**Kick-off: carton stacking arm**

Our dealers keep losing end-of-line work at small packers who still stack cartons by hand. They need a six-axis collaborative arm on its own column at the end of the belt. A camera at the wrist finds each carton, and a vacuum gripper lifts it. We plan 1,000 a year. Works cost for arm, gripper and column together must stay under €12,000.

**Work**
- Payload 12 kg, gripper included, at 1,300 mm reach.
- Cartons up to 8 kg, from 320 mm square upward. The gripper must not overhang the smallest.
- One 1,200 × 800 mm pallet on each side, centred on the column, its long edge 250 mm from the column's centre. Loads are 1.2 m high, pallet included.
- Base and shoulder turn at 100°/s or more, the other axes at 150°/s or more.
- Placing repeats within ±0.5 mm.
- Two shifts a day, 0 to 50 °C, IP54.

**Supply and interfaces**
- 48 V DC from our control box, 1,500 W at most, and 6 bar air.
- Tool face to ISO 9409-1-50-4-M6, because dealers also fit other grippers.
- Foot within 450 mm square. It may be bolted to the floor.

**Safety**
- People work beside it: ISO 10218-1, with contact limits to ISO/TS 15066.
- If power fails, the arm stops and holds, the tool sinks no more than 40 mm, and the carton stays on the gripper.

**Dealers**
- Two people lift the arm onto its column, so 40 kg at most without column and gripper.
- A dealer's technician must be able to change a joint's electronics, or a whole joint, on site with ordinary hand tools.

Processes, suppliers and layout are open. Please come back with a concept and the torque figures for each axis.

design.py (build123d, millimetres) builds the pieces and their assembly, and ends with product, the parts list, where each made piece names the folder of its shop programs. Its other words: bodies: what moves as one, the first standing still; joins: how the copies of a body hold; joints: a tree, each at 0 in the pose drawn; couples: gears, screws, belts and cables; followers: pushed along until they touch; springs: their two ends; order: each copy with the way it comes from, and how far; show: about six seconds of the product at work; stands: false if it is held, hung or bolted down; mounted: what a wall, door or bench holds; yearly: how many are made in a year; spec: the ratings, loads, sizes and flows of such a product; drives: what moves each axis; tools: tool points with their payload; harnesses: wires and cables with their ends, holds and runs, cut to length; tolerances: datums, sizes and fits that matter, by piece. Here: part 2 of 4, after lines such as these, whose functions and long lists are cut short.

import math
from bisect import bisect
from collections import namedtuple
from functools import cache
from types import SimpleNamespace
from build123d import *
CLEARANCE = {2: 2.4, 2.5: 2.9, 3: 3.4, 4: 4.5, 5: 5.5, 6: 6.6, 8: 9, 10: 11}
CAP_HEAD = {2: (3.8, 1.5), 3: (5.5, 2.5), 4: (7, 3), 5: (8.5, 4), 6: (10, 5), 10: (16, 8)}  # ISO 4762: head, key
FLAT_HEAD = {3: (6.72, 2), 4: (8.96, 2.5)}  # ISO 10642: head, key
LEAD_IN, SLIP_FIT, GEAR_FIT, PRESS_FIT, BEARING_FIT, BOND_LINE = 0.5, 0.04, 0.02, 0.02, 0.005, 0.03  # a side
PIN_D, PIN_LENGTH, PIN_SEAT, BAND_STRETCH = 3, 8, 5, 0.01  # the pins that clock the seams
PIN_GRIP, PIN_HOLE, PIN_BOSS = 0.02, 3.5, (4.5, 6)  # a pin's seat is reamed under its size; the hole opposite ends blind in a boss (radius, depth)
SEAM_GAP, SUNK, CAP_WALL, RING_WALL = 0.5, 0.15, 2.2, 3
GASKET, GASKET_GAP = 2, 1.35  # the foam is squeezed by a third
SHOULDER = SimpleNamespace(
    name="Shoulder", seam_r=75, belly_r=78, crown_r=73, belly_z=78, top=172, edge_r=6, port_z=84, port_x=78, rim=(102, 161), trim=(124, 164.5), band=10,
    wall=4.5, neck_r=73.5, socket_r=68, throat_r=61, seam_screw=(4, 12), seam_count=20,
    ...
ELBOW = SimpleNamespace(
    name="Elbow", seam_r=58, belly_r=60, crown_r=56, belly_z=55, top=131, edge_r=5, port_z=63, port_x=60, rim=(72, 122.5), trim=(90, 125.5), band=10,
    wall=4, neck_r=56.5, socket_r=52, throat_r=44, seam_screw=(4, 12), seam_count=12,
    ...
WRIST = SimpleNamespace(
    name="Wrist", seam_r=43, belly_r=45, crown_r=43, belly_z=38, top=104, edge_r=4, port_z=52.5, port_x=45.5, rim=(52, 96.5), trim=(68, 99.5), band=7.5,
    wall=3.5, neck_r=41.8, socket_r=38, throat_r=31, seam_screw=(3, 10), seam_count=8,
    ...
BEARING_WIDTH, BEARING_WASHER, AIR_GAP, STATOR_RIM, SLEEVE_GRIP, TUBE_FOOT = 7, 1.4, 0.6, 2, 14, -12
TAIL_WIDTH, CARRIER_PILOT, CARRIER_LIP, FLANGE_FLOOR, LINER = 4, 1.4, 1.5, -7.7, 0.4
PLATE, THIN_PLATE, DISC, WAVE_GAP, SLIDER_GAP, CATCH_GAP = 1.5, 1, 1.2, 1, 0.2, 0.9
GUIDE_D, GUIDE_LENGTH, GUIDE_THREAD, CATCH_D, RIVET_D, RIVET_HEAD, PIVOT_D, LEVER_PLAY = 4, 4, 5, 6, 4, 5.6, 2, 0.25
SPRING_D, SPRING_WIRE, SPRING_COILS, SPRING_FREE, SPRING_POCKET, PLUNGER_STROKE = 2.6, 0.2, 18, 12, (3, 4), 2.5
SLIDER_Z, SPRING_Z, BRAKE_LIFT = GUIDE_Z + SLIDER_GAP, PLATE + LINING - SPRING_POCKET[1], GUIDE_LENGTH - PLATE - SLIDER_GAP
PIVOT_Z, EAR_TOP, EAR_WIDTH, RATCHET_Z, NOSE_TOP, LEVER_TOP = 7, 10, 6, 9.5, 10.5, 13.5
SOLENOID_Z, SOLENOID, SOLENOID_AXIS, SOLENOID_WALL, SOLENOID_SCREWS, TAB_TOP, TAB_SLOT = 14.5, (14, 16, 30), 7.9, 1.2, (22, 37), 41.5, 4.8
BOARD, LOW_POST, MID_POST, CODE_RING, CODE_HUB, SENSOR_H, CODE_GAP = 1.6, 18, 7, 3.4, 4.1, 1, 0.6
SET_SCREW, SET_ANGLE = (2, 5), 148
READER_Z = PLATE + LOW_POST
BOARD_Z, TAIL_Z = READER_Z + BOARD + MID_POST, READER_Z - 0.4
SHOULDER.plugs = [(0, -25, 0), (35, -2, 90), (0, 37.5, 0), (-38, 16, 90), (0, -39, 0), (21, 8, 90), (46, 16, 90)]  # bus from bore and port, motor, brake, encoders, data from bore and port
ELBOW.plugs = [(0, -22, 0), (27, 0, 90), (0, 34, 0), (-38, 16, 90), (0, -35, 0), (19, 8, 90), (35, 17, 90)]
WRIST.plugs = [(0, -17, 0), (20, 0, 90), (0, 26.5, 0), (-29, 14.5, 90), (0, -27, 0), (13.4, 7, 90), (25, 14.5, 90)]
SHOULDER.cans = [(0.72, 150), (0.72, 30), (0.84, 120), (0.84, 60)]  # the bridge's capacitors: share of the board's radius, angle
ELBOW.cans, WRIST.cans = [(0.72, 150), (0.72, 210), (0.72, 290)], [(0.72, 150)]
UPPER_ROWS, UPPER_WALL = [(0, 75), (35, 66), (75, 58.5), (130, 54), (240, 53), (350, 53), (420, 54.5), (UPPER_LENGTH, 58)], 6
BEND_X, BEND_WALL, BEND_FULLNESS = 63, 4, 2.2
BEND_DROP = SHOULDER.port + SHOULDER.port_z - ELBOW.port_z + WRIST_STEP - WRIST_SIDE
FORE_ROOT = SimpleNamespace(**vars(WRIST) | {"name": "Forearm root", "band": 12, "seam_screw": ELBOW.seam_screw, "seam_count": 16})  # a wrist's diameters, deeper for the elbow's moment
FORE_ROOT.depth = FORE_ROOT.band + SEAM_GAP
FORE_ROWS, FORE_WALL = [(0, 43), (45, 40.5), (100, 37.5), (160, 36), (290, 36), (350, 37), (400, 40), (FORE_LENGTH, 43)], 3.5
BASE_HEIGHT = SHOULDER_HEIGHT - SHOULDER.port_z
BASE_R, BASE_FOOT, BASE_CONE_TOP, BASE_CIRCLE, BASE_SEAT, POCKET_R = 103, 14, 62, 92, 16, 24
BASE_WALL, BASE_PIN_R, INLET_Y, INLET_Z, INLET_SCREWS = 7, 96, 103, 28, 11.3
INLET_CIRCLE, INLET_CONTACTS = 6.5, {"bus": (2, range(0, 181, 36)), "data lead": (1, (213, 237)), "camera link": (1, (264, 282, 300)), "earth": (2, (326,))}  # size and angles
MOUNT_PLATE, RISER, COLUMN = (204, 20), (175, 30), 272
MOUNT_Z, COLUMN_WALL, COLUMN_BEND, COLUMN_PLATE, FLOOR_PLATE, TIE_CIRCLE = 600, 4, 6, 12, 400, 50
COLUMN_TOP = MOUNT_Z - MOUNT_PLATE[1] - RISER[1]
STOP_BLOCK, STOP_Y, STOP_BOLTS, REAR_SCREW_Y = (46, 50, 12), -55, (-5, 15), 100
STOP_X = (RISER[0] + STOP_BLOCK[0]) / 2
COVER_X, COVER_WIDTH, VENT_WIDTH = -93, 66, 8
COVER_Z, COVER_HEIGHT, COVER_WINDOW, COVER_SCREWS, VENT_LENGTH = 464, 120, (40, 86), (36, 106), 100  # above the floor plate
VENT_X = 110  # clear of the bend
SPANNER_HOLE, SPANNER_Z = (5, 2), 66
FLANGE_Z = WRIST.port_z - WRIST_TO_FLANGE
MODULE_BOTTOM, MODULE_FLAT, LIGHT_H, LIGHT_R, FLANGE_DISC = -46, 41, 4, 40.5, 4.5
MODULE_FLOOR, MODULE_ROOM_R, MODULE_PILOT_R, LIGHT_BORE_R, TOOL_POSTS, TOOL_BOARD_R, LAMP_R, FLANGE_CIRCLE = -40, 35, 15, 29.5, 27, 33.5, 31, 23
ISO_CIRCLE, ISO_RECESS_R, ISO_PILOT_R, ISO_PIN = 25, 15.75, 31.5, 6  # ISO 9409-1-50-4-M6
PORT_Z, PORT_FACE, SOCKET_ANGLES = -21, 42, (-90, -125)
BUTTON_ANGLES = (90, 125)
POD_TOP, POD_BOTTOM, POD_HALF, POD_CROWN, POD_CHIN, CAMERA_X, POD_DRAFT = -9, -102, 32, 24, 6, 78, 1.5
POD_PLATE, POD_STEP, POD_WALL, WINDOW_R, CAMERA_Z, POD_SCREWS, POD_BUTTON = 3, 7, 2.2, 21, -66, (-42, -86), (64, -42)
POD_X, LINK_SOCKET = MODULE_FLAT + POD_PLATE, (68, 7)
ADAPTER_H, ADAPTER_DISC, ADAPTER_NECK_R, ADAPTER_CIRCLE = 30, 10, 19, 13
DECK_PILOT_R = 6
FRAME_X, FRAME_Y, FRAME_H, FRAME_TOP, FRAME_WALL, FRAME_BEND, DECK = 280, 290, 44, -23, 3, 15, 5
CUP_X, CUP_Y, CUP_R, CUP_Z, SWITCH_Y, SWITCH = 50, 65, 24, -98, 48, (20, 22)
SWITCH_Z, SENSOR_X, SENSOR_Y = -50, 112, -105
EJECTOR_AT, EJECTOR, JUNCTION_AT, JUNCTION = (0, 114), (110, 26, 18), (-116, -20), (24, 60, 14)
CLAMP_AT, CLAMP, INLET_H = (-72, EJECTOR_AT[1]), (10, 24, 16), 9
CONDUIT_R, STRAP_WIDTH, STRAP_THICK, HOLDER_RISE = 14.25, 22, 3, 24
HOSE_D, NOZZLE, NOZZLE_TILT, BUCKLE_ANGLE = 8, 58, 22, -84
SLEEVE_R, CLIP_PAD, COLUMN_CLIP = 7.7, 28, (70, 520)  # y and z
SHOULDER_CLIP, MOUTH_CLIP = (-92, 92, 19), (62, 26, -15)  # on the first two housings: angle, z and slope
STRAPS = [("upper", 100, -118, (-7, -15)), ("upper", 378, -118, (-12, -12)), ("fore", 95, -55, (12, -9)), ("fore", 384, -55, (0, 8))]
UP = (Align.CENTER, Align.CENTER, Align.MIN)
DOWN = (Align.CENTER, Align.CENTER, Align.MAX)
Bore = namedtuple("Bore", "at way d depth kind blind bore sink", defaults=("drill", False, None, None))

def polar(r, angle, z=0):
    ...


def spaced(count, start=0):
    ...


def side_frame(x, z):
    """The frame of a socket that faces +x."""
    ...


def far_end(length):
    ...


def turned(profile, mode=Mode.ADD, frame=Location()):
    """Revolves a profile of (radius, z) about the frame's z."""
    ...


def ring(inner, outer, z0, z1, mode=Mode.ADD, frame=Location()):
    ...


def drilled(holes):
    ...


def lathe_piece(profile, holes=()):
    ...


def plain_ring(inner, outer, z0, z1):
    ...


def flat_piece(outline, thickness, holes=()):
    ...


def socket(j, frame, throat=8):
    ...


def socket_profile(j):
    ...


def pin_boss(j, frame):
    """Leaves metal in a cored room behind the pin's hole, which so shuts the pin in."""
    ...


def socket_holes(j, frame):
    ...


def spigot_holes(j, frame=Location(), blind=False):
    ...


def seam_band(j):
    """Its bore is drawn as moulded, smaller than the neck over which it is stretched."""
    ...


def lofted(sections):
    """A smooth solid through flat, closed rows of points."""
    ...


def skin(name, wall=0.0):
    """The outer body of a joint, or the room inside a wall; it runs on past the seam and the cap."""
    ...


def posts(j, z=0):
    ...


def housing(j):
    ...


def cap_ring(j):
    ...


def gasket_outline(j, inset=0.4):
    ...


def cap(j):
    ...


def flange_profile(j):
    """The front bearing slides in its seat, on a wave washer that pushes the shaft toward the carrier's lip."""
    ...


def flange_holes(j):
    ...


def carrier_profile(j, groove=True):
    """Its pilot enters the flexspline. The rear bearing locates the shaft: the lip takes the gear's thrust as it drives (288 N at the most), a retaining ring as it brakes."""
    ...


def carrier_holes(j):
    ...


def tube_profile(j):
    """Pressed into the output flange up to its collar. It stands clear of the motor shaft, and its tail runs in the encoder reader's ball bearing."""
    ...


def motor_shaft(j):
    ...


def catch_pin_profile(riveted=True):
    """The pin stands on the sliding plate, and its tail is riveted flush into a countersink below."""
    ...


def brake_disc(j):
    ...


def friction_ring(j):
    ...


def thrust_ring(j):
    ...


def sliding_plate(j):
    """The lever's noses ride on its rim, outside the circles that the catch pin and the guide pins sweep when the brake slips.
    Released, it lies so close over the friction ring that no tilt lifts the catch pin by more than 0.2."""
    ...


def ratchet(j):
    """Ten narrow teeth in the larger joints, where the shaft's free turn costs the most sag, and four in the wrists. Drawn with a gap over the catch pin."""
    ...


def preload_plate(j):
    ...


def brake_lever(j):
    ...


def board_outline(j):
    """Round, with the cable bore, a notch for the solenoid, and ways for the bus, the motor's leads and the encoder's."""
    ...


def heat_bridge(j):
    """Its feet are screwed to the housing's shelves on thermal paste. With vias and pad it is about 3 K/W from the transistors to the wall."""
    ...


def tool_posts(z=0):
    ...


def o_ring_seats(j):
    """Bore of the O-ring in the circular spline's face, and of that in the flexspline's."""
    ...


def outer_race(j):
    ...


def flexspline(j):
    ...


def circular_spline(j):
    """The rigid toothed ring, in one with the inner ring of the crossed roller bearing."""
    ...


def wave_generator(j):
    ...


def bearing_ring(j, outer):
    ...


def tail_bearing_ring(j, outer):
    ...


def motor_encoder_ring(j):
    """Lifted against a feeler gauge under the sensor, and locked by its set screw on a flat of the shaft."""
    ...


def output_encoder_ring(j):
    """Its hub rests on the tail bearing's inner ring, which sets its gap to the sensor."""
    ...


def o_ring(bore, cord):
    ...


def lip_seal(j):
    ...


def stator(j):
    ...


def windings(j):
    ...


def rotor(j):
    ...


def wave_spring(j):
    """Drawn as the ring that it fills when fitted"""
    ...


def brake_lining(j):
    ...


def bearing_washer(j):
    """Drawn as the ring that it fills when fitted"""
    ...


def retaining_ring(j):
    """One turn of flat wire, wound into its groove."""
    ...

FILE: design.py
def circlip(j):
    with BuildPart() as clip:
        with BuildSketch():
            Circle(j.shaft_r + 2.5)
            with Locations((j.shaft_r + 2, 3.2), (j.shaft_r + 2, -3.2)):
                Circle(2.2)
                Circle(1, mode=Mode.SUBTRACT)
            Circle(j.clip[0], mode=Mode.SUBTRACT)
            Rectangle(2 * j.shaft_r, 1.6, align=(Align.MIN, Align.CENTER), mode=Mode.SUBTRACT)
        extrude(amount=j.clip[1])
    return clip.part


def make_guide_pin():
    top = GUIDE_LENGTH + 1.3
    with BuildPart() as pin:
        turned([(0, -GUIDE_THREAD), (1.5, -GUIDE_THREAD), (1.5, 0), (GUIDE_D / 2, 0), (GUIDE_D / 2, GUIDE_LENGTH), (3.5, GUIDE_LENGTH), (3.5, top), (0, top)])
        hex_socket(2, top, 1.2)
    return pin.part


def make_pivot_pin():
    r = PIVOT_D / 2 + PRESS_FIT  # ISO 8746; its three ridges are drawn as an even oversize
    return lathe_piece([(0, -4), (0.75, -4), (r, -3.4), (r, 0), (1.75, 0), (1.4, 0.7), (0.6, 1.2), (0, 1.2)])


def make_brake_spring():
    return plain_ring(SPRING_D / 2 - SPRING_WIRE, SPRING_D / 2, 0, SLIDER_Z - SPRING_Z)


def make_solenoid():
    deep, wide, tall = SOLENOID
    with BuildPart() as frame:
        with Locations((deep / 2 - SOLENOID_AXIS, 0, 0)):
            Box(deep, wide, tall, align=UP)
        with Locations((deep / 2 - SOLENOID_AXIS + SOLENOID_WALL, 0, SOLENOID_WALL)):
            Box(deep, wide, tall - 2 * SOLENOID_WALL, align=UP, mode=Mode.SUBTRACT)
        Cylinder(6, tall, align=UP)
        Cylinder(1.1, tall, align=UP, mode=Mode.SUBTRACT)
        ring(0, 2.8, 9, tall, Mode.SUBTRACT)
        drilled(solenoid_holes())
    return frame.part


def solenoid_holes():
    return [Bore((-SOLENOID_AXIS, 0, z - SOLENOID_Z), (1, 0, 0), 3, SOLENOID_WALL, "tap") for z in SOLENOID_SCREWS]


def make_plunger():
    with BuildPart() as plunger:
        ring(0, 2, NOSE_TOP - SOLENOID_Z, -PLUNGER_STROKE)  # the push cap ends the stroke against the frame
        ring(0, 1, -PLUNGER_STROKE, 9)
        ring(0, 2.75, 9, SOLENOID[2] + 1)
    return plunger.part


def encoder_reader(j):
    with BuildPart() as reader:
        with BuildSketch():
            Circle(j.shaft_r + 15)
            for angle in (j.post_angle, -j.post_angle):
                SlotCenterToCenter(2 * j.post_circle, 2 * j.post_r, rotation=angle)
            Circle(j.tail_r + 0.5, mode=Mode.SUBTRACT)
            with Locations((j.push_x + 7.2, 0)):
                Rectangle(30, SOLENOID[1] + 3, align=(Align.MAX, Align.CENTER), mode=Mode.SUBTRACT)
            with Locations(*posts(j)):
                Circle(1.8, mode=Mode.SUBTRACT)  # wide, so that the tail bearing centres the reader
        extrude(amount=BOARD)
        seat, top = TAIL_Z - READER_Z, BOARD + SENSOR_H
        turned([(j.tail_r - 1, seat - 0.5), (j.tail_r + 1, seat - 0.5), (j.tail_r + 1, top), (j.tail_r - BEARING_FIT, top), (j.tail_r - BEARING_FIT, seat), (j.tail_r - 1, seat)])
        with Locations((j.shaft_r + 3, 0, BOARD / 2)):
            Box(4, 5, BOARD + 2 * SENSOR_H)  # a sensor on each side
        with Locations((0, -j.shaft_r - 12.5, BOARD)):
            Box(10, 4.2, 2.9, align=UP)  # JST SH 8 socket
    return reader.part


CLIP_X, DATA_D, LINK_D, EYE_WEB, GROMMET_GRIP = 4, 1.3, 0.8, 0.8, 3


def eyes(bundle, link_angle=-90):
    """Place and size of three eyes: the bus in the middle, and close beside it the data lead and the camera's link."""
    return [((0, 0), bundle), *((polar((bundle + d) / 2 + EYE_WEB, angle)[:2], d) for d, angle in ((DATA_D, 90), (LINK_D, link_angle)))]


def cable_clip(j):
    """Grips a board's edge; the three cables snap into its eyes, whose hard rubber holds even the thinnest without crushing it."""
    with BuildPart() as clip:
        with BuildSketch(Plane.XY.offset(-1)):
            with Locations((2.5, 0)):
                RectangleRounded(11, 14, 2)
            for (_, y), d in eyes(j.bundle):
                with Locations((CLIP_X, y)):
                    Circle(d / 2, mode=Mode.SUBTRACT)
                    Rectangle(6, 0.4 * d, align=(Align.MIN, Align.CENTER), mode=Mode.SUBTRACT)
        extrude(amount=BOARD + 2)
        Box(4, 20, BOARD, align=(Align.MAX, Align.CENTER, Align.MIN), mode=Mode.SUBTRACT)
    return clip.part


def cable_grommet(j):
    """A slit cone in the board's bore. Only its tip grips, on the axis, so that the joint's twist spreads up to there and stays out of the crimps."""
    r, neck, top = j.tube_r + 1, j.bore_bundle / 2 + 3, BOARD + j.grommet_h
    with BuildPart() as grommet:
        turned([(r - 2.5, -0.7), (r - 0.2, -0.7), (r + 0.5, 0), (r, 0), (r, BOARD), (r + 0.8, BOARD), (r + 0.8, BOARD + 2), (neck + 2, top), (0, top),
                (0, top - GROMMET_GRIP), (neck, top - GROMMET_GRIP), (r - 2.5, BOARD)])
        for at, d in eyes(j.bore_bundle, 0):
            with Locations(at):
                Cylinder(d / 2, 3 * top, mode=Mode.SUBTRACT)
        with Locations((0, 0, top)):
            for angle in (0, 90):
                Box(2 * neck - 3.6, 0.2, GROMMET_GRIP, rotation=(0, 0, angle), align=DOWN, mode=Mode.SUBTRACT)
        Box(2 * r, 0.3, 3 * top, align=(Align.MAX, Align.CENTER, Align.CENTER), mode=Mode.SUBTRACT)
    return grommet.part


def tube_liner(j):
    """Rolled up at its slit and pushed into the cable tube from its foot, up to its flange; its flared end springs into the tube's mouth."""
    foot, *_, mouth, upper, lower = tube_profile(j)
    rim, under = j.tube_r + 0.5, TUBE_FOOT - LINER
    with BuildPart() as liner:
        turned([mouth, upper, lower, foot, (rim, TUBE_FOOT), (rim, under), (foot[0], under), *((r - LINER, z) for r, z in (foot, lower, upper, mouth))])
        Box(2 * rim, 0.3, 2 * j.top, align=(Align.MAX, Align.CENTER, Align.CENTER), mode=Mode.SUBTRACT)
    return liner.part


# ==== Standard parts

def hex_socket(key, top, depth):
    with BuildSketch(Plane.XY.offset(top)) as hexagon:
        RegularPolygon(key / 2, 6, major_radius=False)
    extrude(hexagon.sketch.faces(), -depth, mode=Mode.SUBTRACT)


def cap_screw(d, length):
    head, key = CAP_HEAD[d]
    with BuildPart() as screw:
        turned([(0, -length), (d / 2, -length), (d / 2, 0), (head / 2, 0), (head / 2, d), (0, d)])
        hex_socket(key, d, 0.55 * d)
    return screw.part


def flat_screw(d, length):
    head, key = FLAT_HEAD[d]
    with BuildPart() as screw:
        turned([(0, -length), (d / 2, -length), (d / 2, (d - head) / 2), (head / 2, 0), (0, 0)])
        hex_socket(key, 0, 0.45 * d)
    return screw.part


def make_ring_set_screw():
    d, length = SET_SCREW
    with BuildPart() as screw:
        turned([(0, -length), (d / 2 - 0.25, -length), (d / 2, 0.25 - length), (d / 2, 0), (0, 0)])
        hex_socket(0.9, 0, 1.95)
    return screw.part


STUD = 5


def standoff(length):
    with BuildPart() as post:
        with BuildSketch():
            RegularPolygon(2.5, 6, major_radius=False)
        extrude(amount=length)
        Cylinder(1.5, STUD, align=DOWN)
        ring(0, 1.5, length - min(length - 1, 6), length, Mode.SUBTRACT)
    return post.part


def dowel(d, length):
    return lathe_piece([(0, 0), (0.45 * d, 0), (d / 2, 0.15 * d), (d / 2, length - 0.15 * d), (0.45 * d, length), (0, length)])


# ==== Arms

def arm_end(j, stock=0.0):
    """Shoulder and spigot at the end of an arm."""
    r = j.socket_r - SLIP_FIT + stock
    lead = [(r, -j.depth - stock)] if stock else [(r, LEAD_IN - j.depth), (r - LEAD_IN, -j.depth)]
    return [(j.seam_r, -0.3 - stock / 2), (r, -0.3 - stock), *lead]


def waist(rows):
    """The row at which the parallel middle of an arm begins."""
    return min(range(len(rows)), key=lambda k: rows[k][1])


def arm_contour(rows):
    curve, k, along = [Vector(r, z) for z, r in rows], waist(rows), Vector(0, 1)
    return [Edge.make_spline(curve[:k + 1], [curve[1] - curve[0], along]), Edge.make_line(*curve[k:k + 2]), Edge.make_spline(curve[k + 1:], [along, curve[-1] - curve[-2]])]


def arm_form(rows, near, far):
    """The arm's contour, closed to the axis by the points at each end, and revolved."""
    curve = [(r, z) for z, r in rows]
    with BuildPart(mode=Mode.PRIVATE) as form:
        with BuildSketch(Plane.XZ.rotated((0, 0, 60))):
            with BuildLine():
                add(arm_contour(rows))
                Polyline(curve[0], *near, (0, near[-1][1]), (0, far[-1][1]), *far[::-1], curve[-1])
            make_face()
        revolve(axis=Axis.Z)
    return form.part


def arm_body(rows, wall, root, tip, stock=0.0):
    return arm_form(rows, arm_end(root, stock), [(r, rows[-1][0] - z) for r, z in arm_end(tip, stock)])


def arm_room(rows, wall, root, tip, stock=0.0):
    length = rows[-1][0]
    near, far = ([(j.throat_r, 3), (j.throat_r, -j.depth - stock)] for j in (root, tip))
    first, last = ((z, round(arm_radius(rows, z), 1)) for z in (14, length - 14))
    return arm_form([(z, r - wall) for z, r in (first, *rows[1:-1], last)], near, [(r, length - z) for r, z in far])


def arm_radius(rows, z):
    return min((edge @ (n / 300) for edge in arm_contour(rows) for n in range(301)), key=lambda p: abs(p.Y - z)).X


UPPER_TUBE, FORE_TUBE = (UPPER_ROWS, UPPER_WALL, SHOULDER, ELBOW), (FORE_ROWS, FORE_WALL, FORE_ROOT, WRIST)


def arm_tip(rows):
    return far_end(rows[-1][0]) * Rot(0, 0, 180 if rows is FORE_ROWS else 0)


def arm_holes(rows, wall, root, tip):
    return spigot_holes(root) + spigot_holes(tip, arm_tip(rows))


def make_upper_arm():
    with BuildPart() as arm:
        add(arm_body(*UPPER_TUBE))
        add(arm_room(*UPPER_TUBE), mode=Mode.SUBTRACT)
        drilled(arm_holes(*UPPER_TUBE))
    return arm.part


def make_forearm():
    with BuildPart() as arm:
        add(arm_body(*FORE_TUBE))
        add(arm_room(*FORE_TUBE), mode=Mode.SUBTRACT)
        drilled(arm_holes(*FORE_TUBE))
    return arm.part


FORE_CLIP_Z, FORE_CLIP_BOND = 70, 0.2
FORE_CLIP_X = 6 - round(arm_radius(FORE_ROWS, FORE_CLIP_Z) - FORE_WALL)


def make_forearm_cable_clip():
    """Bonded to the forearm's wall: the elbow's twist ends here"""
    room = Pos(FORE_CLIP_BOND, 0, 0) * arm_room(*FORE_TUBE)
    with BuildPart() as clip:
        with Locations((FORE_CLIP_X - 2, 0, FORE_CLIP_Z)):
            Box(12, 18, 20)
        for (_, y), d in eyes(WRIST.bundle):
            with Locations((FORE_CLIP_X, y, FORE_CLIP_Z)):
                Cylinder(d / 2, 20, mode=Mode.SUBTRACT)
                Box(6, 0.4 * d, 20, align=(Align.MIN, Align.CENTER, Align.CENTER), mode=Mode.SUBTRACT)
        add(room, mode=Mode.INTERSECT)
    return clip.part


BEND_OUTLET = side_frame(BEND_X + FORE_ROOT.depth, -BEND_DROP)


def bend_body(wall=0.0):
    """Circles that fan about the crotch, from the elbow's seam round to the forearm's."""
    top, sections = -ELBOW.depth, []
    for n in range(13):
        s, c = math.sin(math.pi * n / 24), math.cos(math.pi * n / 24)
        full = (s ** BEND_FULLNESS + abs(c) ** BEND_FULLNESS) ** (-1 / BEND_FULLNESS)
        crotch = Vector(BEND_X - (BEND_X - ELBOW.seam_r) * c, 0, top - (BEND_DROP - WRIST.seam_r + top) * s)
        back = Vector(BEND_X - (BEND_X + ELBOW.seam_r) * c * full, 0, top - (BEND_DROP + WRIST.seam_r + top) * s * full)
        across = crotch - back
        plane = Plane((crotch + back) / 2, x_dir=across, z_dir=across.cross(Vector(0, 1, 0)))
        sections.append([plane.from_local_coords(polar(across.length / 2 - wall, a)) for a in spaced(36, 30)])
    return lofted(sections)


def bend_room():
    with BuildPart(mode=Mode.PRIVATE) as room:
        add(bend_body(BEND_WALL))
        split(bisect_by=Plane.XY.offset(-ELBOW.depth - BEND_WALL), keep=Keep.BOTTOM)
        split(bisect_by=Plane.YZ.offset(BEND_X - BEND_WALL), keep=Keep.BOTTOM)
        for j, frame in ((ELBOW, Location()), (FORE_ROOT, BEND_OUTLET)):
            ring(0, j.throat_r, -j.depth - BEND_WALL - 1, 4, frame=frame)
            pin_boss(j, frame)
    return room.part


def bend_holes():
    return socket_holes(ELBOW, Location()) + socket_holes(FORE_ROOT, BEND_OUTLET)


def make_elbow_bend():
    with BuildPart() as bend:
        add(bend_body())
        for j, frame in ((ELBOW, Location()), (FORE_ROOT, BEND_OUTLET)):
            socket(j, frame, 1)
        add(bend_room(), mode=Mode.SUBTRACT)
        drilled(bend_holes())
    return bend.part


# ==== Base and column

def base_bolts(z, r=BASE_CIRCLE):
    return [polar(r, a, z) for a in spaced(4, 45)]


def base_pins(z):
    return [polar(BASE_PIN_R, a, z) for a in (0, 180)]


def base_forms(stock=0.0):
    """The cone with its scoops for the bolts and the boss for the supply socket, and the room in it."""
    j, floor = SHOULDER, BASE_HEIGHT - SHOULDER.depth
    with BuildPart(mode=Mode.PRIVATE) as room:
        turned([(0, -5), (BASE_R - 12, -5), (BASE_R - 13, BASE_FOOT + 8), (j.seam_r - BASE_WALL, BASE_CONE_TOP - 1), (j.throat_r, floor - 6), (0, floor - 6)])
        with Locations(*base_bolts(-6, BASE_R)):
            Cone(POCKET_R + 3, POCKET_R + 9, BASE_HEIGHT, align=UP, mode=Mode.SUBTRACT)
        for z, half, y in ((-5, 15, INLET_Y - 7), (INLET_Z + 14, 13, INLET_Y - 9)):
            with BuildSketch(Plane.XY.offset(z)):
                RectangleRounded(2 * half, y, 4, align=(Align.CENTER, Align.MIN))
        loft()
    with BuildPart(mode=Mode.PRIVATE) as body:
        turned([(0, -stock), (BASE_R + stock / 28, -stock), (BASE_R - 0.5, BASE_FOOT), (j.seam_r + 0.4, BASE_CONE_TOP), (j.seam_r, floor), (0, floor)])
        for z in (-stock, INLET_Z + 20):
            with BuildSketch(Plane.XY.offset(z)):  # socket boss
                RectangleRounded(44 - z / 14, INLET_Y + 2.5 - z / 28, 6, align=(Align.CENTER, Align.MIN))
        loft()
        with Locations(*base_bolts(BASE_SEAT + 1, BASE_R)):
            Cone(POCKET_R, POCKET_R + 3, BASE_CONE_TOP - BASE_SEAT, align=UP, mode=Mode.SUBTRACT)
    return body.part, room.part


def inlet_spots(y):
    return [(sx * INLET_SCREWS, y, INLET_Z + sz * INLET_SCREWS) for sx in (1, -1) for sz in (1, -1)]


def base_holes():
    return ([Bore(at, (0, 0, -1), CLEARANCE[10], BASE_SEAT + 1, bore=(20, 1)) for at in base_bolts(BASE_SEAT + 1)]
            + [Bore(at, (0, 0, 1), 6.05, 8, "ream", True) for at in base_pins(0)]
            + [Bore(polar(SHOULDER.seam_r + 0.4, a, SPANNER_Z), polar(-1, a), *SPANNER_HOLE, blind=True) for a in spaced(8)]
            + [Bore((0, INLET_Y + 2.5, INLET_Z), (0, -1, 0), 20, 12, bore=(38, 2.5))]
            + [Bore(at, (0, -1, 0), 3, 9.5, "tap") for at in inlet_spots(INLET_Y)] + socket_holes(SHOULDER, Pos(0, 0, BASE_HEIGHT)))


def make_base():
    body, room = base_forms()
    with BuildPart() as base:
        add(body)
        add(room, mode=Mode.SUBTRACT)
        socket(SHOULDER, Pos(0, 0, BASE_HEIGHT))
        drilled(base_holes())
    return base.part


def make_supply_socket():
    with BuildPart() as inlet:  # M23 flange socket
        with BuildSketch():
            RectangleRounded(28, 28, 3)
            with GridLocations(2 * INLET_SCREWS, 2 * INLET_SCREWS, 2, 2):
                Circle(1.6, mode=Mode.SUBTRACT)
        extrude(amount=3)
        turned([(0, -12), (9.9, -12), (9.9, 8), (11.5, 8), (11.5, 21), (9.5, 21), (9.5, 10), (0, 10)])
        for d, angles in INLET_CONTACTS.values():
            with Locations(*[polar(INLET_CIRCLE, -a, 10) for a in angles]):
                Cylinder(d / 2, 10, align=UP)
        Box(5, 1.4, 48, align=DOWN)  # the wires are tied to this tongue
    return inlet.part


def tie_bolts(z):
    return [polar(TIE_CIRCLE, a, z) for a in spaced(4, 45)]


def stop_bolts(z):
    return [(side * (STOP_X + x), STOP_Y, z) for side in (1, -1) for x in STOP_BOLTS]


def rear_screws(z):
    return [(side * (STOP_X + STOP_BOLTS[1]), REAR_SCREW_Y, z) for side in (1, -1)]


def square(side, corner=0):
    with BuildSketch() as outline:
        RectangleRounded(side, side, corner) if corner else Rectangle(side, side)
    return outline.sketch


def mount_plate():
    side, t = MOUNT_PLATE
    return square(side), t, ([Bore(at, (0, 0, -1), 10, t, "tap") for at in base_bolts(t)] + [Bore(at, (0, 0, -1), 6 - PIN_GRIP, 10, "ream", True) for at in base_pins(t)]
                             + [Bore(at, (0, 0, -1), CLEARANCE[10], t, bore=(18, 11)) for at in tie_bolts(t)])


def riser():
    return square(RISER[0]), RISER[1], [Bore(at, (0, 0, -1), CLEARANCE[10], RISER[1]) for at in tie_bolts(RISER[1])]


def stop_block():
    with BuildSketch() as outline:
        Rectangle(*STOP_BLOCK[:2])
    return outline.sketch, STOP_BLOCK[2], [Bore((x, 0, STOP_BLOCK[2]), (0, 0, -1), CLEARANCE[6], STOP_BLOCK[2]) for x in STOP_BOLTS]


def column_head():
    t = COLUMN_PLATE
    return square(COLUMN, COLUMN_BEND + COLUMN_WALL), t, [Bore(at, (0, 0, -1), d, t, "tap") for d, spots in ((10, tie_bolts(t)), (6, stop_bolts(t) + rear_screws(t))) for at in spots]


def floor_plate():
    t = COLUMN_PLATE
    return square(FLOOR_PLATE, 20), t, [Bore((0, 0, t), (0, 0, -1), 200, t), *(Bore(polar(240, a, t), (0, 0, -1), 18, t) for a in spaced(4, 45))]


def channel(across, deep, height, wall, bend):
    """One half of a box section: a U whose legs end on x = 0."""
    with BuildSketch() as u:
        RectangleRounded(deep, across, bend + wall)
        RectangleRounded(deep - 2 * wall, across - 2 * wall, bend, mode=Mode.SUBTRACT)
        Rectangle(deep, across, align=(Align.MIN, Align.CENTER), mode=Mode.INTERSECT)
    extrude(u.sketch.faces(), height)


def make_column_half():
    with BuildPart() as half:
        channel(COLUMN, COLUMN, COLUMN_TOP - 2 * COLUMN_PLATE, COLUMN_WALL, COLUMN_BEND)
    return half.part


def cover_spots(x):
    return [(x, COVER_X + sy * COVER_SCREWS[0] / 2, COVER_Z + sz * COVER_SCREWS[1] / 2) for sy in (1, -1) for sz in (1, -1)]


def column_front_holes():
    return [Bore(at, (-1, 0, 0), 3, COLUMN_WALL, "tap") for at in cover_spots(COLUMN / 2)]


def column_openings():
    with BuildSketch() as openings:
        with Locations((COVER_X, COVER_Z)):
            RectangleRounded(*COVER_WINDOW, 5)
        with Locations((VENT_X, COVER_Z)):
            SlotOverall(VENT_LENGTH, VENT_WIDTH, rotation=90)
    return openings.sketch


def make_column_front():
    openings = Plane.YZ * column_openings()
    with BuildPart() as half:
        channel(COLUMN, COLUMN, COLUMN_TOP - 2 * COLUMN_PLATE, COLUMN_WALL, COLUMN_BEND)
        extrude(openings.faces(), COLUMN, mode=Mode.SUBTRACT)
        drilled(column_front_holes())
    return half.part


def column_cover():
    with BuildSketch() as outline:
        RectangleRounded(COVER_WIDTH, COVER_HEIGHT, 2)
        with GridLocations(*COVER_SCREWS, 2, 2):
            Circle(CLEARANCE[3] / 2, mode=Mode.SUBTRACT)
    return outline.sketch, PLATE


def make_column_cover():
    return flat_piece(*column_cover())


# ==== End module and camera

def module_profile():
    j = WRIST
    return [(MODULE_PILOT_R + LEAD_IN, MODULE_BOTTOM), (j.seam_r - 1.5, MODULE_BOTTOM), (j.seam_r, MODULE_BOTTOM + 1.5), (j.seam_r, -j.depth), (j.neck_r, -j.depth), (j.neck_r, -SEAM_GAP),
            (j.socket_r + LEAD_IN, -SEAM_GAP), *socket_profile(j)[1:3], (MODULE_ROOM_R, -j.depth), (MODULE_ROOM_R, MODULE_FLOOR), (MODULE_PILOT_R, MODULE_FLOOR),
            (MODULE_PILOT_R, MODULE_BOTTOM + LEAD_IN)]


def flange_bolts(z):
    return [polar(FLANGE_CIRCLE, a, z) for a in spaced(4, 22.5)]


def flange_pin(z):
    return polar(FLANGE_CIRCLE, 80, z)


POD_BOLTS, POD_PINS, POD_WAY = ((7.5, -17), (-7.5, -17), (0, -36)), ((9, -42), (-9, -42)), (0, -26)  # y and z


def module_holes():
    floor = MODULE_FLOOR - MODULE_BOTTOM
    return ([Bore(at, (0, 0, 1), CLEARANCE[4], floor) for at in flange_bolts(MODULE_BOTTOM)] + [Bore(at, (0, 0, 1), 3, floor, "tap") for at in tool_posts(MODULE_BOTTOM)]
            + [Bore(polar(LAMP_R, a, MODULE_BOTTOM), (0, 0, 1), 6, floor) for a in spaced(3)] + [Bore(flange_pin(MODULE_BOTTOM), (0, 0, 1), ISO_PIN, floor, "ream")]
            + [Bore((MODULE_FLAT, y, z), (-1, 0, 0), PIN_D + 0.05, PIN_HOLE, "ream", True) for y, z in POD_PINS]
            + [Bore((MODULE_FLAT, y, z), (-1, 0, 0), 4, 7.5, "tap") for y, z in POD_BOLTS] + [Bore((MODULE_FLAT, *POD_WAY), (-1, 0, 0), 11, 7.5)]
            + [Bore(polar(WRIST.seam_r, a, PORT_Z), polar(-1, a), 8, 8.5, "tap", bore=(13, WRIST.seam_r - PORT_FACE)) for a in SOCKET_ANGLES + BUTTON_ANGLES]
            + socket_holes(WRIST, Location()))


def make_end_module():
    with BuildPart() as module:
        turned(module_profile())
        with Locations((MODULE_FLAT + 5, 0, POD_TOP + 0.2)):
            Box(10, 40, 50, align=DOWN, mode=Mode.SUBTRACT)
        drilled(module_holes())
    return module.part


def light_ring_profile():
    return [(LIGHT_BORE_R, 0), (LIGHT_R, 0), (LIGHT_R - 0.1, LIGHT_H - 0.1), (LIGHT_BORE_R + 0.1, LIGHT_H - 0.1)]


def tool_flange_profile():
    shelf, spigot, pilot_r, c = MODULE_BOTTOM - LIGHT_H, MODULE_PILOT_R - SLIP_FIT, ISO_PILOT_R - 0.01, LEAD_IN
    return [(0, FLANGE_Z + 6), (ISO_RECESS_R, FLANGE_Z + 6), (ISO_RECESS_R, FLANGE_Z + c), (ISO_RECESS_R + c, FLANGE_Z), (pilot_r - c, FLANGE_Z), (pilot_r, FLANGE_Z + c),
            (pilot_r, shelf - FLANGE_DISC), (LIGHT_R - 1.5, shelf - FLANGE_DISC), (LIGHT_R, shelf - FLANGE_DISC + 1.5), (LIGHT_R, shelf), (LIGHT_BORE_R - 0.2, shelf),
            (LIGHT_BORE_R - 0.2, MODULE_BOTTOM), (spigot, MODULE_BOTTOM), (spigot, MODULE_BOTTOM + 3 - c), (spigot - c, MODULE_BOTTOM + 3), (0, MODULE_BOTTOM + 3)]


def iso_bolts(z):
    return [polar(ISO_CIRCLE, a, z) for a in spaced(4, 45)]


def tool_flange_holes():
    return ([Bore(at, (0, 0, 1), 6, MODULE_BOTTOM - FLANGE_Z, "tap") for at in iso_bolts(FLANGE_Z)] + [Bore((ISO_CIRCLE, 0, FLANGE_Z), (0, 0, 1), ISO_PIN, 7, "ream", True)]
            + [Bore(at, (0, 0, -1), 4, 8, "tap", True) for at in flange_bolts(MODULE_BOTTOM)] + [Bore(flange_pin(MODULE_BOTTOM), (0, 0, -1), ISO_PIN - PIN_GRIP, 7, "ream", True)])


def pod_outline(inset):
    """The pod's back, in y and z."""
    with BuildSketch() as outline:
        with Locations((0, (POD_TOP + POD_BOTTOM) / 2)):
            Rectangle(2 * (POD_HALF - inset), POD_TOP - POD_BOTTOM - 2 * inset)
        fillet(outline.vertices().group_by(Axis.Y)[-1], POD_CROWN - inset)
        fillet(outline.vertices().group_by(Axis.Y)[0], POD_CHIN - inset)
    return outline.sketch


POD_INSET = POD_WALL + 0.25


def pod_screw_spots(y):
    return [((POD_X + POD_STEP / 2 + 0.5, side * y, z), (0, -side, 0)) for side in (1, -1) for z in POD_SCREWS]


def camera_plate_holes():
    face, t = POD_X + POD_STEP, POD_PLATE + POD_STEP
    return ([Bore((face, y, z), (-1, 0, 0), CLEARANCE[4], t) for y, z in POD_BOLTS] + [Bore((face, *POD_WAY), (-1, 0, 0), 11, t)]
            + [Bore((face, y, CAMERA_Z), (-1, 0, 0), CLEARANCE[3], t) for y in (-9, 9)] + [Bore((MODULE_FLAT, y, z), (1, 0, 0), PIN_D - PIN_GRIP, PIN_SEAT, "ream", True) for y, z in POD_PINS]
            + [Bore(at, way, 3, 8.5, "tap", True) for at, way in pod_screw_spots(POD_HALF - POD_INSET)])


def make_camera_plate():
    with BuildPart() as plate:
        extrude((Plane.YZ.offset(MODULE_FLAT) * pod_outline(0)).faces(), POD_PLATE)
        extrude((Plane.YZ.offset(POD_X) * pod_outline(POD_INSET)).faces(), POD_STEP)
        drilled(camera_plate_holes())
    return plate.part


def pod_floor(lift=0.0):
    return Pos(POD_X, 0, POD_BOTTOM + lift) * Rot(0, -POD_DRAFT, 0) * Pos(CAMERA_X - POD_X, 0, 0)


def pod_form(wall):
    """The pod's outside, or the room in it; it runs on behind the plate."""
    lean = math.tan(math.radians(POD_DRAFT))
    nose = POD_HALF - wall - (CAMERA_X - POD_X) * lean
    x, y, _ = polar(nose, 90 - POD_DRAFT)
    back = (POD_X - 5, y + (CAMERA_X + x - POD_X + 5) * lean)
    with BuildPart(mode=Mode.PRIVATE) as form:
        with BuildSketch(Plane.XY.offset(POD_BOTTOM - 5)):
            with BuildLine():
                Polyline((CAMERA_X + x, y), back, (back[0], -back[1]), (CAMERA_X + x, -y))
                ThreePointArc((CAMERA_X + x, -y), (CAMERA_X + nose, 0), (CAMERA_X + x, y))
            make_face()
        extrude(amount=POD_TOP - POD_BOTTOM + 10, dir=(0, 0, 1))
        split(bisect_by=Plane(pod_floor(wall)))
        split(bisect_by=Plane(Pos(POD_X, 0, POD_TOP - wall) * Rot(0, POD_DRAFT, 0)), keep=Keep.BOTTOM)
        for end, radius in ((-1, POD_CROWN), (0, POD_CHIN)):
            fillet(form.faces().sort_by(Axis.Z)[end].edges().sort_by(Axis.X)[1:], radius - wall)
    return form.part


POD_SCREW_Y, POD_BUTTON_Y = POD_HALF - 0.1, POD_HALF - 0.8


def pod_holes():
    return ([Bore(at, way, CLEARANCE[3], POD_WALL + 0.2, sink=FLAT_HEAD[3][0]) for at, way in pod_screw_spots(POD_SCREW_Y)]
            + [Bore((POD_BUTTON[0], -POD_HALF, POD_BUTTON[1]), (0, 1, 0), 8.1, 4, bore=(13, POD_HALF - POD_BUTTON_Y))]
            + [Bore((CAMERA_X, 0, POD_BOTTOM), (0, 0, 1), 2 * WINDOW_R, 4.5)])


def make_camera_cover():
    with BuildPart() as cover:
        add(pod_form(0))
        split(bisect_by=Plane.YZ.offset(POD_X))
        add(pod_form(POD_WALL), mode=Mode.SUBTRACT)
        drilled(pod_holes())
    return cover.part


def camera_holes():
    return [Bore((POD_X + POD_STEP, y, CAMERA_Z), (1, 0, 0), 3, 8, "tap") for y in (-9, 9)]


def make_camera():
    with BuildPart() as camera:
        with Locations((POD_X + POD_STEP, 0, CAMERA_Z)):
            Box(42, 30, 20, align=(Align.MIN, Align.CENTER, Align.CENTER))
        turned([(0, -10), (11, -10), (11, -25), (21, -25), (21, -29), (13, -29), (13, -27), (8, -27), (8, -29), (0, -29)], frame=Pos(CAMERA_X, 0, CAMERA_Z))
        with Locations((CAMERA_X, 2, CAMERA_Z + 10)):
            Box(3, 6, 1, align=UP)  # JST SH 4 socket
        with Locations((*LINK_SOCKET, CAMERA_Z + 10)):
            Box(3, 5, 1, align=UP)  # JST SH 3 socket
        drilled(camera_holes())
    return camera.part


def make_cable_bush():
    return lathe_piece([(5.1, 1), (6.3, 1), (6.3, 0), (5.5 + PRESS_FIT, 0), (5.5 + PRESS_FIT, -9), (5.45, -10), (5.45, -17), (5.1, -17), (4.8, -16), (4.8, 0)])


def make_tool_socket():
    return lathe_piece([(0, -8), (4, -8), (4, 0), (5.5, 0), (5.5, 2.5), (4.5, 2.5), (4.5, 5), (3.5, 5), (3.5, 0.5), (0, 0.5)])  # M8 round connector


def make_tool_plug():
    with BuildPart() as plug:  # M8 angled plug
        turned([(0, 0.5), (3.5, 0.5), (3.5, 5), (5, 5), (5, 15), (4, 16), (0, 16)])
        with Locations(Location((0, 0, 11), (0, 90, 0))):
            Cylinder(3.8, 12, align=UP)
    return plug.part


def make_button():
    return lathe_piece([(0, -8), (4, -8), (4, 0), (6, 0), (6, 1), (5, 1.8), (4.2, 1.8), (4, 2.6), (0, 2.8)])


# ==== Gripper

def adapter_profile():
    spigot, peg, tip, c = ISO_RECESS_R - SLIP_FIT, DECK_PILOT_R - GEAR_FIT, 1 - ADAPTER_H - DECK, LEAD_IN
    return [(0, tip), (peg - c, tip), (peg, tip + c), (peg, -ADAPTER_H),
            (ADAPTER_NECK_R - c, -ADAPTER_H), (ADAPTER_NECK_R, c - ADAPTER_H), (ADAPTER_NECK_R, -ADAPTER_DISC), (ISO_PILOT_R - c, -ADAPTER_DISC),
            (ISO_PILOT_R, c - ADAPTER_DISC), (ISO_PILOT_R, -c), (ISO_PILOT_R - c, 0), (spigot, 0), (spigot, 4 - c), (spigot - c, 4), (0, 4)]


def deck_bolts(z):
    return [polar(ADAPTER_CIRCLE, a, z) for a in spaced(4)]


def deck_pin(z):
    return polar(ADAPTER_CIRCLE, 135, z)


def adapter_holes():
    return ([Bore(at, (0, 0, -1), CLEARANCE[6], ADAPTER_DISC) for at in iso_bolts(0)] + [Bore((ISO_CIRCLE, 0, 0), (0, 0, -1), ISO_PIN - PIN_GRIP, 6, "ream", True)]
            + [Bore(at, (0, 0, 1), 5, 13, "tap", True) for at in deck_bolts(-ADAPTER_H)] + [Bore(deck_pin(-ADAPTER_H), (0, 0, 1), ISO_PIN - PIN_GRIP, 7, "ream", True)])


def cup_spots(z):
    return [(sx * CUP_X, sy * CUP_Y, z) for sx in (1, -1) for sy in (1, -1)]


EJECTOR_FEET, JUNCTION_FEET, SENSOR_FEET, CLAMP_FEET = ((-30, 0), (30, 0)), ((0, -20), (0, 20)), ((0, -6), (0, 6)), ((0, -8), (0, 8))


def unit_feet(at, feet, z):
    return [(at[0] + x, at[1] + y, z) for x, y in feet]

def top_feet(z):
    return unit_feet(EJECTOR_AT, EJECTOR_FEET, z) + unit_feet(JUNCTION_AT, JUNCTION_FEET, z) + unit_feet(CLAMP_AT, CLAMP_FEET, z)


def deck():
    with BuildSketch() as outline:
        RectangleRounded(FRAME_X - 2 * FRAME_WALL - 0.4, FRAME_Y - 2 * FRAME_WALL - 0.4, FRAME_BEND)
        with Locations((CAMERA_X - 3, 0)):
            RectangleRounded(78, 2 * POD_HALF + 8, 8, mode=Mode.SUBTRACT)  # the camera looks through
        with Locations((-68, 0)):
            RectangleRounded(50, 60, 8, mode=Mode.SUBTRACT)
        with Locations(EJECTOR_AT):
            SlotOverall(36, 14, mode=Mode.SUBTRACT)  # for the tubes to the vacuum switches
    feet = top_feet(DECK) + [at for x in (SENSOR_X, -SENSOR_X) for at in unit_feet((x, SENSOR_Y), SENSOR_FEET, DECK)]
    return outline.sketch, DECK, ([Bore(at, (0, 0, -1), CLEARANCE[5], DECK) for at in deck_bolts(DECK)] + [Bore(at, (0, 0, -1), CLEARANCE[10], DECK) for at in cup_spots(DECK)]
                                  + [Bore(at, (0, 0, -1), CLEARANCE[3], DECK) for at in feet]
                                  + [Bore((0, 0, DECK), (0, 0, -1), 2 * DECK_PILOT_R, DECK, "ream"), Bore(deck_pin(DECK), (0, 0, -1), ISO_PIN + 0.05, DECK, "ream")])


def frame_half(windows):
    with BuildPart() as half:
        channel(FRAME_Y, FRAME_X, FRAME_H, FRAME_WALL, FRAME_BEND)
        if windows:
            with Locations(*[(FRAME_X / 2, y, SWITCH_Z - FRAME_TOP + FRAME_H) for y in (SWITCH_Y, -SWITCH_Y)]):
                Box(10, *SWITCH, mode=Mode.SUBTRACT)
    return half.part


CUP_H, STEM_THREAD = 18, 15
STEM = -CUP_Z - CUP_H - ADAPTER_H


def make_cup_stem():
    """Hollow stem with a push-in elbow; a nut draws its collar onto the deck, and the cup hangs on its barb."""
    with BuildPart() as stem:
        with BuildSketch():
            RegularPolygon(8.5, 6, major_radius=False)
        extrude(amount=5)
        turned([(0, 17), (5, 17), (6, 16), (6, 5), (5, 5), (5, -STEM_THREAD), (4, -STEM_THREAD), (4, -STEM), (2.8, -STEM), (2.8, -STEM - 6), (4.1, -STEM - 6),
                (2.6, -STEM - 9), (0, -STEM - 9)])
        ring(0, 4.5, 0, 14, frame=side_frame(0, 11))
        ring(0, 1.5, 0, 14, Mode.SUBTRACT, side_frame(0, 11))
        ring(0, 2, -STEM - 9, 13, Mode.SUBTRACT)
    return stem.part


def make_stem_nut():
    with BuildPart() as nut:
        with BuildSketch():
            RegularPolygon(8, 6, major_radius=False)
            Circle(5, mode=Mode.SUBTRACT)
        extrude(amount=8.4)
    return nut.part


def make_suction_cup():
    return lathe_piece([(2.7, CUP_H), (10, CUP_H), (CUP_R - 3, 12), (CUP_R - 3, 10), (15, 7), (CUP_R, 1.5), (CUP_R, 0), (CUP_R - 1, 0), (12, 7), (18, 11), (10, 13), (2.7, 12)])


def feet_holes(feet, way=1):
    return [Bore((x, y, 0), (0, 0, way), 3, 7, "tap") for x, y in feet]


def unit_box(size, feet):
    with BuildPart() as unit:
        Box(*size, align=UP)
        fillet(unit.edges().filter_by(Axis.Z), 2)
        chamfer(unit.faces().sort_by(Axis.Z)[-1].edges(), 1)
        drilled(feet_holes(feet))
    return unit.part


def make_gripper_hose_clamp():
    body = unit_box(CLAMP, CLAMP_FEET)
    with BuildPart() as clamp:  # its two halves are drawn as one
        add(body)
        ring(0, HOSE_D / 2, -CLAMP[0], CLAMP[0], Mode.SUBTRACT, side_frame(0, INLET_H))
    return clamp.part


def make_vacuum_switch():
    with BuildPart() as switch:
        Box(24, SWITCH[0] - 0.3, SWITCH[1] - 0.3, align=(Align.MAX, Align.CENTER, Align.CENTER))
        Box(3, SWITCH[0] + 5, SWITCH[1] + 9, align=(Align.MIN, Align.CENTER, Align.CENTER))
        with Locations((3, 0, 4)):
            Box(1, 19, 13, mode=Mode.SUBTRACT)  # display
        with Locations(*[Location((3, y, -9), (0, 90, 0)) for y in (-7, 0, 7)]):
            Cylinder(2, 1.6)
    return switch.part


def make_carton_sensor():
    with BuildPart() as sensor:
        Box(12, 22, 52, align=DOWN)
        chamfer(sensor.edges().filter_by(Axis.Z), 1)
        with Locations((0, -5, -52), (0, 5, -52)):
            Cylinder(3.5, 1, mode=Mode.SUBTRACT)
        drilled(feet_holes(SENSOR_FEET, -1))
    return sensor.part


def strap_radii(arm, z):
    return [arm_radius(UPPER_ROWS if arm == "upper" else FORE_ROWS, z + step) + 0.05 for step in (-STRAP_WIDTH / 2, STRAP_WIDTH / 2)]


def holder_x(arm, z):
    return round(max(strap_radii(arm, z))) + HOLDER_RISE


def hose_clip(r, width, frame):
    """A ring on a square adhesive pad, which lies toward the frame's -x."""
    with Locations(frame):
        Cylinder(r + 2.5, width)
        Box(r + 6, 1.4 * r, width, align=(Align.MAX, Align.CENTER, Align.CENTER))
        with Locations((-r - 4.25, 0, 0)):
            Box(3.5, CLIP_PAD, CLIP_PAD)
        Cylinder(r, width, mode=Mode.SUBTRACT)
        Box(2 * r, 0.5 * r, width, align=(Align.MIN, Align.CENTER, Align.CENTER), mode=Mode.SUBTRACT)


COLUMN_EYE = Pos(-COLUMN / 2 - SLEEVE_R - 6, *COLUMN_CLIP) * Rot(0, 0, 180)
SHOULDER_EYE, MOUTH_EYE = (Rot(0, 0, angle) * Pos(SHOULDER.belly_r + r + 3.5, 0, z) * Rot(slope - 90, 0, 0)
                           for r, (angle, z, slope) in ((SLEEVE_R, SHOULDER_CLIP), (CONDUIT_R, MOUTH_CLIP)))


def make_column_hose_clip():
    with BuildPart() as clip:
        hose_clip(SLEEVE_R, 16, Location())
    return clip.part


def housing_clip(r, eye, angle):
    with BuildPart() as clip:
        hose_clip(r, 16, eye)
        add(Pos(polar(0.1, angle)) * skin(SHOULDER.name), mode=Mode.SUBTRACT)  # its pad takes the housing's curve
    return clip.part


def make_shoulder_hose_clip():
    return housing_clip(SLEEVE_R, SHOULDER_EYE, SHOULDER_CLIP[0])


def make_upper_arm_hose_clip():
    return housing_clip(CONDUIT_R, MOUTH_EYE, MOUTH_CLIP[0])


def strap_eye(arm, z, angle, swivel):
    return Pos(holder_x(arm, z), 0, 0) * Rot(*swivel, 0)


def nozzle_frame():
    return strap_eye(*STRAPS[-1]) * Pos(0, 0, STRAP_WIDTH / 2) * Rot(0, NOZZLE_TILT, 0)


def conduit_strap(arm, z, angle, swivel, nozzle=False, saddle=False):
    (low, high), half, x = strap_radii(arm, z), STRAP_WIDTH / 2, holder_x(arm, z)
    with BuildPart() as strap:
        turned([(0, -half), (low + STRAP_THICK, -half), (high + STRAP_THICK, half), (0, half)])
        with Locations((x - HOLDER_RISE + 2, 0, 0)):
            Box(18, 26, STRAP_WIDTH)
        with Locations(polar((low + high) / 2 + STRAP_THICK, BUCKLE_ANGLE)):
            Cylinder(2, STRAP_WIDTH + 4)  # the buckle's bar
        with Locations(strap_eye(arm, z, angle, swivel)):
            Cylinder(CONDUIT_R + 5, STRAP_WIDTH)
        if nozzle:  # the conduit ends here, and the bare hose goes on
            turned([(12.5, -11), (15.5, -11), (15.5, 22), (18, 24), (18, 44), (9, NOZZLE), (HOSE_D / 2 + 0.05, NOZZLE), (HOSE_D / 2 + 0.05, NOZZLE - 10), (12.5, 38)], frame=nozzle_frame())
        with Locations(strap_eye(arm, z, angle, swivel)):
            Cylinder(CONDUIT_R, STRAP_WIDTH, mode=Mode.SUBTRACT)
            if saddle:  # open, and the conduit arches over it: a closed eye would kink it as the elbow folds over backward
                Box(2 * CONDUIT_R, 4 * CONDUIT_R, 2 * STRAP_WIDTH, align=(Align.MIN, Align.CENTER, Align.CENTER), mode=Mode.SUBTRACT)
        turned([(0, -half), (low, -half), (high, half), (0, half)], Mode.SUBTRACT)
    return strap.part


# ==== The pieces that come in several sizes

def make_shoulder_housing():
    return housing(SHOULDER)


def make_shoulder_cap():
    return cap(SHOULDER)


def make_shoulder_cap_ring():
    return cap_ring(SHOULDER)


def make_shoulder_cap_gasket():
    return flat_piece(gasket_outline(SHOULDER), GASKET)


def make_shoulder_seam_band():
    return seam_band(SHOULDER)


def make_shoulder_output_flange():
    return lathe_piece(flange_profile(SHOULDER), flange_holes(SHOULDER))


def make_shoulder_bearing_carrier():
    return lathe_piece(carrier_profile(SHOULDER), carrier_holes(SHOULDER))


def make_shoulder_cable_tube():
    return lathe_piece(tube_profile(SHOULDER))


def make_shoulder_motor_shaft():
    return motor_shaft(SHOULDER)


def make_shoulder_brake_preload_plate():
    return preload_plate(SHOULDER)


def make_shoulder_drive_board():
    return flat_piece(board_outline(SHOULDER), BOARD)


def make_shoulder_output_bearing():
    return outer_race(SHOULDER)


def make_shoulder_flexspline():
    return flexspline(SHOULDER)


def make_shoulder_circular_spline():
    return circular_spline(SHOULDER)


def make_shoulder_wave_generator():
    return wave_generator(SHOULDER)


def make_shoulder_bearing_outer_ring():
    return bearing_ring(SHOULDER, True)


def make_shoulder_bearing_inner_ring():
    return bearing_ring(SHOULDER, False)


def make_shoulder_output_o_ring():
    return o_ring(o_ring_seats(SHOULDER)[0], SHOULDER.cord)


def make_shoulder_carrier_o_ring():
    return o_ring(o_ring_seats(SHOULDER)[1], SHOULDER.cord)


def make_shoulder_wave_spring():
    return wave_spring(SHOULDER)


def make_shoulder_bearing_washer():
    return bearing_washer(SHOULDER)


def make_shoulder_retaining_ring():
    return retaining_ring(SHOULDER)


def make_shoulder_tube_liner():
    return tube_liner(SHOULDER)


def make_shoulder_heat_bridge():
    return heat_bridge(SHOULDER)


def make_shoulder_lip_seal():
    return lip_seal(SHOULDER)


def make_shoulder_stator():
    return stator(SHOULDER)


def make_shoulder_windings():
    return windings(SHOULDER)


def make_shoulder_rotor():
    return rotor(SHOULDER)


def make_shoulder_encoder_reader():
    return encoder_reader(SHOULDER)


def make_shoulder_gear_screw():
    return cap_screw(*SHOULDER.gear_screw)


def make_shoulder_output_screw():
    return cap_screw(*SHOULDER.out_screw)


def make_elbow_housing():
    return housing(ELBOW)


def make_elbow_cap():
    return cap(ELBOW)


def make_elbow_cap_ring():
    return cap_ring(ELBOW)


def make_elbow_cap_gasket():
    return flat_piece(gasket_outline(ELBOW), GASKET)


def make_elbow_seam_band():
    return seam_band(ELBOW)


def make_elbow_output_flange():
    return lathe_piece(flange_profile(ELBOW), flange_holes(ELBOW))


def make_elbow_bearing_carrier():
    return lathe_piece(carrier_profile(ELBOW), carrier_holes(ELBOW))


def make_elbow_cable_tube():
    return lathe_piece(tube_profile(ELBOW))


def make_elbow_motor_shaft():
    return motor_shaft(ELBOW)


def make_elbow_brake_preload_plate():
    return preload_plate(ELBOW)


def make_elbow_drive_board():
    return flat_piece(board_outline(ELBOW), BOARD)


def make_elbow_output_bearing():
    return outer_race(ELBOW)


def make_elbow_flexspline():
    return flexspline(ELBOW)


def make_elbow_circular_spline():
    return circular_spline(ELBOW)


def make_elbow_wave_generator():
    return wave_generator(ELBOW)


def make_elbow_bearing_outer_ring():
    return bearing_ring(ELBOW, True)


def make_elbow_bearing_inner_ring():
    return bearing_ring(ELBOW, False)


def make_elbow_output_o_ring():
    return o_ring(o_ring_seats(ELBOW)[0], ELBOW.cord)


def make_elbow_carrier_o_ring():
    return o_ring(o_ring_seats(ELBOW)[1], ELBOW.cord)


def make_elbow_wave_spring():
    return wave_spring(ELBOW)


def make_elbow_bearing_washer():
    return bearing_washer(ELBOW)


def make_elbow_retaining_ring():
    return retaining_ring(ELBOW)


def make_elbow_tube_liner():
    return tube_liner(ELBOW)


def make_elbow_heat_bridge():
    return heat_bridge(ELBOW)


def make_elbow_lip_seal():
    return lip_seal(ELBOW)


def make_elbow_stator():
    return stator(ELBOW)


def make_elbow_windings():
    return windings(ELBOW)


def make_elbow_rotor():
    return rotor(ELBOW)


def make_elbow_encoder_reader():
    return encoder_reader(ELBOW)


def make_elbow_gear_screw():
    return cap_screw(*ELBOW.gear_screw)


def make_elbow_output_screw():
    return cap_screw(*ELBOW.out_screw)


def make_wrist_housing():
    return housing(WRIST)


def make_wrist_cap():
    return cap(WRIST)


def make_wrist_cap_ring():
    return cap_ring(WRIST)


def make_wrist_cap_gasket():
    return flat_piece(gasket_outline(WRIST), GASKET)


def make_wrist_seam_band():
    return seam_band(WRIST)


def make_wrist_output_flange():
    return lathe_piece(flange_profile(WRIST), flange_holes(WRIST))


def make_wrist_bearing_carrier():
    return lathe_piece(carrier_profile(WRIST), carrier_holes(WRIST))


def make_wrist_cable_tube():
    return lathe_piece(tube_profile(WRIST))


def make_wrist_motor_shaft():
    return motor_shaft(WRIST)


def make_wrist_brake_preload_plate():
    return preload_plate(WRIST)


def make_wrist_drive_board():
    return flat_piece(board_outline(WRIST), BOARD)


def make_wrist_output_bearing():
    return outer_race(WRIST)


def make_wrist_flexspline():
    return flexspline(WRIST)


def make_wrist_circular_spline():
    return circular_spline(WRIST)


def make_wrist_wave_generator():
    return wave_generator(WRIST)


def make_wrist_bearing_outer_ring():
    return bearing_ring(WRIST, True)


def make_wrist_bearing_inner_ring():
    return bearing_ring(WRIST, False)


def make_wrist_output_o_ring():
    return o_ring(o_ring_seats(WRIST)[0], WRIST.cord)


def make_wrist_carrier_o_ring():
    return o_ring(o_ring_seats(WRIST)[1], WRIST.cord)


def make_wrist_wave_spring():
    return wave_spring(WRIST)


def make_wrist_bearing_washer():
    return bearing_washer(WRIST)


def make_wrist_retaining_ring():
    return retaining_ring(WRIST)


def make_wrist_tube_liner():
    return tube_liner(WRIST)


def make_wrist_lip_seal():
    return lip_seal(WRIST)


def make_wrist_stator():
    return stator(WRIST)


def make_wrist_windings():
    return windings(WRIST)


def make_wrist_rotor():
    return rotor(WRIST)


def make_wrist_encoder_reader():
    return encoder_reader(WRIST)


def make_wrist_gear_screw():
    return cap_screw(*WRIST.gear_screw)


def make_wrist_output_screw():
    return cap_screw(*WRIST.out_screw)


def make_large_brake_disc():
    return brake_disc(ELBOW)


def make_large_brake_friction_ring():
    return flat_piece(*friction_ring(ELBOW))


def make_large_brake_sliding_plate():
    return flat_piece(*sliding_plate(ELBOW))


def make_large_brake_ratchet():
    return flat_piece(*ratchet(ELBOW))


def make_large_brake_lever():
    return brake_lever(ELBOW)


def make_large_circlip():
    return circlip(ELBOW)


def make_large_brake_lining():
    return brake_lining(ELBOW)


def make_large_brake_thrust_ring():
    return flat_piece(*thrust_ring(ELBOW))


def make_large_tail_bearing_outer_ring():
    return tail_bearing_ring(ELBOW, True)


def make_large_tail_bearing_inner_ring():
    return tail_bearing_ring(ELBOW, False)


def make_large_motor_encoder_ring():
    return motor_encoder_ring(ELBOW)


def make_large_output_encoder_ring():
    return output_encoder_ring(ELBOW)


def make_small_brake_disc():
    return brake_disc(WRIST)


def make_small_brake_friction_ring():
    return flat_piece(*friction_ring(WRIST))


def make_small_brake_sliding_plate():
    return flat_piece(*sliding_plate(WRIST))


def make_small_brake_ratchet():
    return flat_piece(*ratchet(WRIST))


def make_small_brake_lever():
    return brake_lever(WRIST)


def make_small_circlip():
    return circlip(WRIST)


def make_small_brake_lining():
    return brake_lining(WRIST)


def make_small_brake_thrust_ring():
    return flat_piece(*thrust_ring(WRIST))


def make_small_tail_bearing_outer_ring():
    return tail_bearing_ring(WRIST, True)


def make_small_tail_bearing_inner_ring():
    return tail_bearing_ring(WRIST, False)


def make_small_motor_encoder_ring():
    return motor_encoder_ring(WRIST)


def make_small_output_encoder_ring():
    return output_encoder_ring(WRIST)


def make_brake_catch_pin():
    return lathe_piece(catch_pin_profile())


def make_heat_bridge_screw():
    return cap_screw(3, 16)


def make_solenoid_screw():
    return cap_screw(3, 3)
